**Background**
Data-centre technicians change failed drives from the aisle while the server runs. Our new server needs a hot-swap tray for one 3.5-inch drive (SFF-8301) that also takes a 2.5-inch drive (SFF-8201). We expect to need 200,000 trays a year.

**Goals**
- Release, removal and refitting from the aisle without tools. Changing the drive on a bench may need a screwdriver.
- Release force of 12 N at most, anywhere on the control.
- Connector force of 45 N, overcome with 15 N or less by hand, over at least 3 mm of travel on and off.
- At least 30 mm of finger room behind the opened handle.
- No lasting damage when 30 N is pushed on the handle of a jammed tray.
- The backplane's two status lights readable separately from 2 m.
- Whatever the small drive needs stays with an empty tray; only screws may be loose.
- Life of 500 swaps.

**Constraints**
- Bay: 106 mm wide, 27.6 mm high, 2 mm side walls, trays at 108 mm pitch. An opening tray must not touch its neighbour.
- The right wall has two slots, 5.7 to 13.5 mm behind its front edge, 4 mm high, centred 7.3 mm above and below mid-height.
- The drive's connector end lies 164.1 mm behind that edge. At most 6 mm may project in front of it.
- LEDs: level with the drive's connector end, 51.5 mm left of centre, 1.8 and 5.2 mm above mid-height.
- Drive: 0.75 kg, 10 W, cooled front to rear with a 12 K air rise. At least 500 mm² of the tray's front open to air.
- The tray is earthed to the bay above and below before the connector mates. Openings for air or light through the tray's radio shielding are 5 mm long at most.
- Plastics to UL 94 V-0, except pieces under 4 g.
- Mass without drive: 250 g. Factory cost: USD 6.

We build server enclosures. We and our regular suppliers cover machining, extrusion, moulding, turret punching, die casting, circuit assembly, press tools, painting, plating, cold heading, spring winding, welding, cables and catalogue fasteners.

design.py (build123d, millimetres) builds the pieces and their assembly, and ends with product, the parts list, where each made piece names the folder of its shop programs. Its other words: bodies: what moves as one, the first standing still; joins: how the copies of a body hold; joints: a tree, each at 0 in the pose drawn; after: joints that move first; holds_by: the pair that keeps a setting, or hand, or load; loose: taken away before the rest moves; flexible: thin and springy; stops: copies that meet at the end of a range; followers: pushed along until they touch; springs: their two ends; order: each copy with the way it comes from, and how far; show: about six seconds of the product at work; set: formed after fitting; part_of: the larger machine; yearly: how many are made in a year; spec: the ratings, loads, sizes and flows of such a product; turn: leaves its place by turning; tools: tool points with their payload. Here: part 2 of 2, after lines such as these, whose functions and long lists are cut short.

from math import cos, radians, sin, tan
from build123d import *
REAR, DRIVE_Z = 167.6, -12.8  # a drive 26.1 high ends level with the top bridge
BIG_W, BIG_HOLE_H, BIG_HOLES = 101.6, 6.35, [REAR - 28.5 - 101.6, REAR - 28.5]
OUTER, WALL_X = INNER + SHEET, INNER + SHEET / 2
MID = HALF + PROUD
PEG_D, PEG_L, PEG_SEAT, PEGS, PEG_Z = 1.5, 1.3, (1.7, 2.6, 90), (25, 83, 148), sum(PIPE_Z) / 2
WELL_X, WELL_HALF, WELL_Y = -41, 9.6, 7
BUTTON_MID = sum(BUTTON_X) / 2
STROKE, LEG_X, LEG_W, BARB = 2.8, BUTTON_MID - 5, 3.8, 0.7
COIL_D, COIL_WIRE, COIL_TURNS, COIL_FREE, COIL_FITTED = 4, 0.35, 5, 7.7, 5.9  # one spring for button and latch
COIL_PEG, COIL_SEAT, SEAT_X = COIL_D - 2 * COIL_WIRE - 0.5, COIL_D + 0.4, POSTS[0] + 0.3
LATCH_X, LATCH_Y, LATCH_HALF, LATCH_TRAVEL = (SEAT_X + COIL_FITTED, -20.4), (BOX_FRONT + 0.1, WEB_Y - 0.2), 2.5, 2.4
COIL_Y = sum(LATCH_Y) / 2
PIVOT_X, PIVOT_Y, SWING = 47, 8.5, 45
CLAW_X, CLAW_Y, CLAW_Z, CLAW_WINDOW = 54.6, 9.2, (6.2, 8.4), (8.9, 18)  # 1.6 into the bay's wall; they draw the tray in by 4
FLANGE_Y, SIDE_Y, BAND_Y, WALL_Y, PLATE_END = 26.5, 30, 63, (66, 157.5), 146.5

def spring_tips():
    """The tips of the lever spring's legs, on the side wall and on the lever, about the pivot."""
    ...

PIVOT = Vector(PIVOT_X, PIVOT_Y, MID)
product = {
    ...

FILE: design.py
    "joins": [
        ["Left rail-1", "Right rail-1", "weld"],  # laser: the vented lap, the tenon, the whole seam at the lower ear, and stitches at the web's right end and foot, on every tooth
        ["Light pipe-1", "Left rail-1", "stake"],
        ["Label-1", "Left rail-1", "glue"],
        ["Bezel body-1", "EMI shield-1", "stake"],  # the six stakes also clamp the right rail's web between the two
        ["Button-1", "Bezel body-1", "snap"],
        ["Lever face-1", "Lever frame-1", "stake"],
        ["Pivot pin-1", "Right rail-1", "stake"],
        *[[f"Standoff-{n}", "Adapter-1", "press"] for n in (1, 2, 3)],
    ],
    "joints": [
        {"name": "button", "type": "slide", "on": "frame", "moves": "button", "at": [BUTTON_MID, 0, MID], "axis": [0, 1, 0], "range": [0, STROKE]},
        {"name": "latch", "type": "slide", "on": "frame", "moves": "latch", "at": [BUTTON_MID, COIL_Y, MID], "axis": [-1, 0, 0], "range": [0, LATCH_TRAVEL]},
        # Pushed shut, the lever runs 0.4 degrees past 0 on to the body, so that the latch drops in
        {"name": "lever", "type": "hinge", "on": "frame", "moves": "lever", "at": PIVOT, "axis": [0, 0, 1], "range": [0, SWING],
         "after": {"button": STROKE}, "holds_by": ["Latch-1", "Lever frame-1"]},
        # The adapter lies loose between the rails; in use it is turned over and held by three of the loose drive screws
        {"name": "adapter", "type": "slide", "on": "frame", "moves": "adapter", "at": [0, BAND_Y, 0], "axis": [0, 0, 1], "range": [0, 35], "loose": True},
    ],
    "followers": [{"joint": "latch", "between": ["Latch-1", "Button-1", "Lever frame-1"], "toward": -1}],
    "stops": [
        {"joint": "button", "at": 0, "between": ["Button-1", "Bezel body-1"]},
        {"joint": "button", "at": STROKE, "between": ["Button-1", "Bezel body-1"]},
        {"joint": "latch", "at": LATCH_TRAVEL, "between": ["Latch-1", "Bezel body-1"]},
        {"joint": "lever", "at": SWING, "between": ["Lever frame-1", "Right rail-1"]},
    ],
    "springs": [
        {"copy": "Latch spring-1", "from": ["frame", [SEAT_X, COIL_Y, MID]], "to": ["latch", [LATCH_X[0], COIL_Y, MID]]},
        {"copy": "Button spring-1", "from": ["frame", [LEG_X, WELL_Y, MID]], "to": ["button", [LEG_X, WELL_Y - COIL_FITTED, MID]]},
        {"copy": "Lever spring-1", "from": ["frame", PIVOT + spring_tips()[0]], "to": ["lever", PIVOT + spring_tips()[1]]},
    ],
    "order": [
        {"put": ["Right rail-1"]},
        {"put": ["Left rail-1"], "from": [-1, 0, 0], "travel": 100},
        {"put": ["Light pipe-1"], "path": [[PEG_L + 0.1, 0, 0], [0, -REAR, 0]]},
        {"put": ["Label-1"], "from": [1, 0, 0], "travel": 10},
        {"group": "latch", "steps": [
            {"put": ["Latch-1"]},
            {"put": ["Latch spring-1"], "from": [-1, 0, 0], "travel": 10}]},
        {"group": "bezel", "steps": [
            {"put": ["Bezel body-1"]},
            {"put": ["Button spring-1"], "from": [0, -1, 0], "travel": 10},
            {"put": ["Button-1"], "from": [0, -1, 0], "travel": 15},
            {"put": ["@latch"], "path": [[-2, 0, 0], [0, 15, 0]]}]},
        {"put": ["@bezel"], "from": [0, -1, 0], "travel": 25},
        {"put": ["EMI shield-1"], "path": [[0, 12, 0], [0, 0, 35]]},
        {"group": "lever", "steps": [
            {"put": ["Lever frame-1"]},
            {"put": ["Lever face-1"], "from": [0, -1, 0], "travel": 15},
            {"put": ["Lever spring-1"], "from": [0, 1, 0], "travel": 15}]},
        # The lever goes in open and is pinned; swung shut, its tooth pushes the sprung latch aside
        {"put": ["@lever"], "turn": {"at": PIVOT, "axis": [0, 0, 1], "angle": SWING - 2}, "path": [[0, -2, 0], [-3.2, -3, 0], [0, -25, 0]]},
        {"put": ["Pivot pin-1"], "from": [0, 0, 1], "travel": 35},
        {"group": "adapter", "steps": [
            {"put": ["Adapter-1"]},
            {"put": ["Standoff-1"], "from": [-1, 0, 0], "travel": 8},
            {"put": ["Standoff-2", "Standoff-3"], "from": [1, 0, 0], "travel": 8}]},
        {"put": ["@adapter"], "from": [0, 0, 1], "travel": 35},
    ],
    "show": [
        {"move": {"button": STROKE}, "seconds": 0.6},
        {"move": {"lever": SWING}, "seconds": 0.8},
        {"move": {"button": 0}, "seconds": 0.4},
        {"move": {"adapter": 35}, "seconds": 1},
        {"move": {"adapter": 0}, "seconds": 1},
        {"move": {"lever": 6}, "seconds": 1.2},
        {"move": {"lever": 0}, "seconds": 0.8},
    ],

    "spec": {
        "size": [107.5, 170, 28.6],
        "work": [{"drive": "button", "by": "finger", "out": "latch", "travel": 2}],
        "loads": [{"on": "Lever frame-1", "newtons": 45, "way": [0, 1, 0], "at": [CLAW_X - 1, CLAW_Y, MID + sum(CLAW_Z) / 2]},  # seating the connector
                  *[{"on": rail, "newtons": 3.7, "way": [0, 0, -1], "at": [side * WALL_X, sum(BIG_HOLES) / 2, MID + DRIVE_Z + BIG_HOLE_H]}
                    for side, rail in ((-1, "Left rail-1"), (1, "Right rail-1"))]],  # a drive of 0.75 kg
        "mates": [["Right rail-1", "drive 3.5 bay"]],
        "swap": {"pull": [0, -1, 0], "grip": "Lever frame-1", "release": "button", "tools": False},
        "air": {"in": [0, -1, 0], "watts": 10, "rise": 12},
    },
}
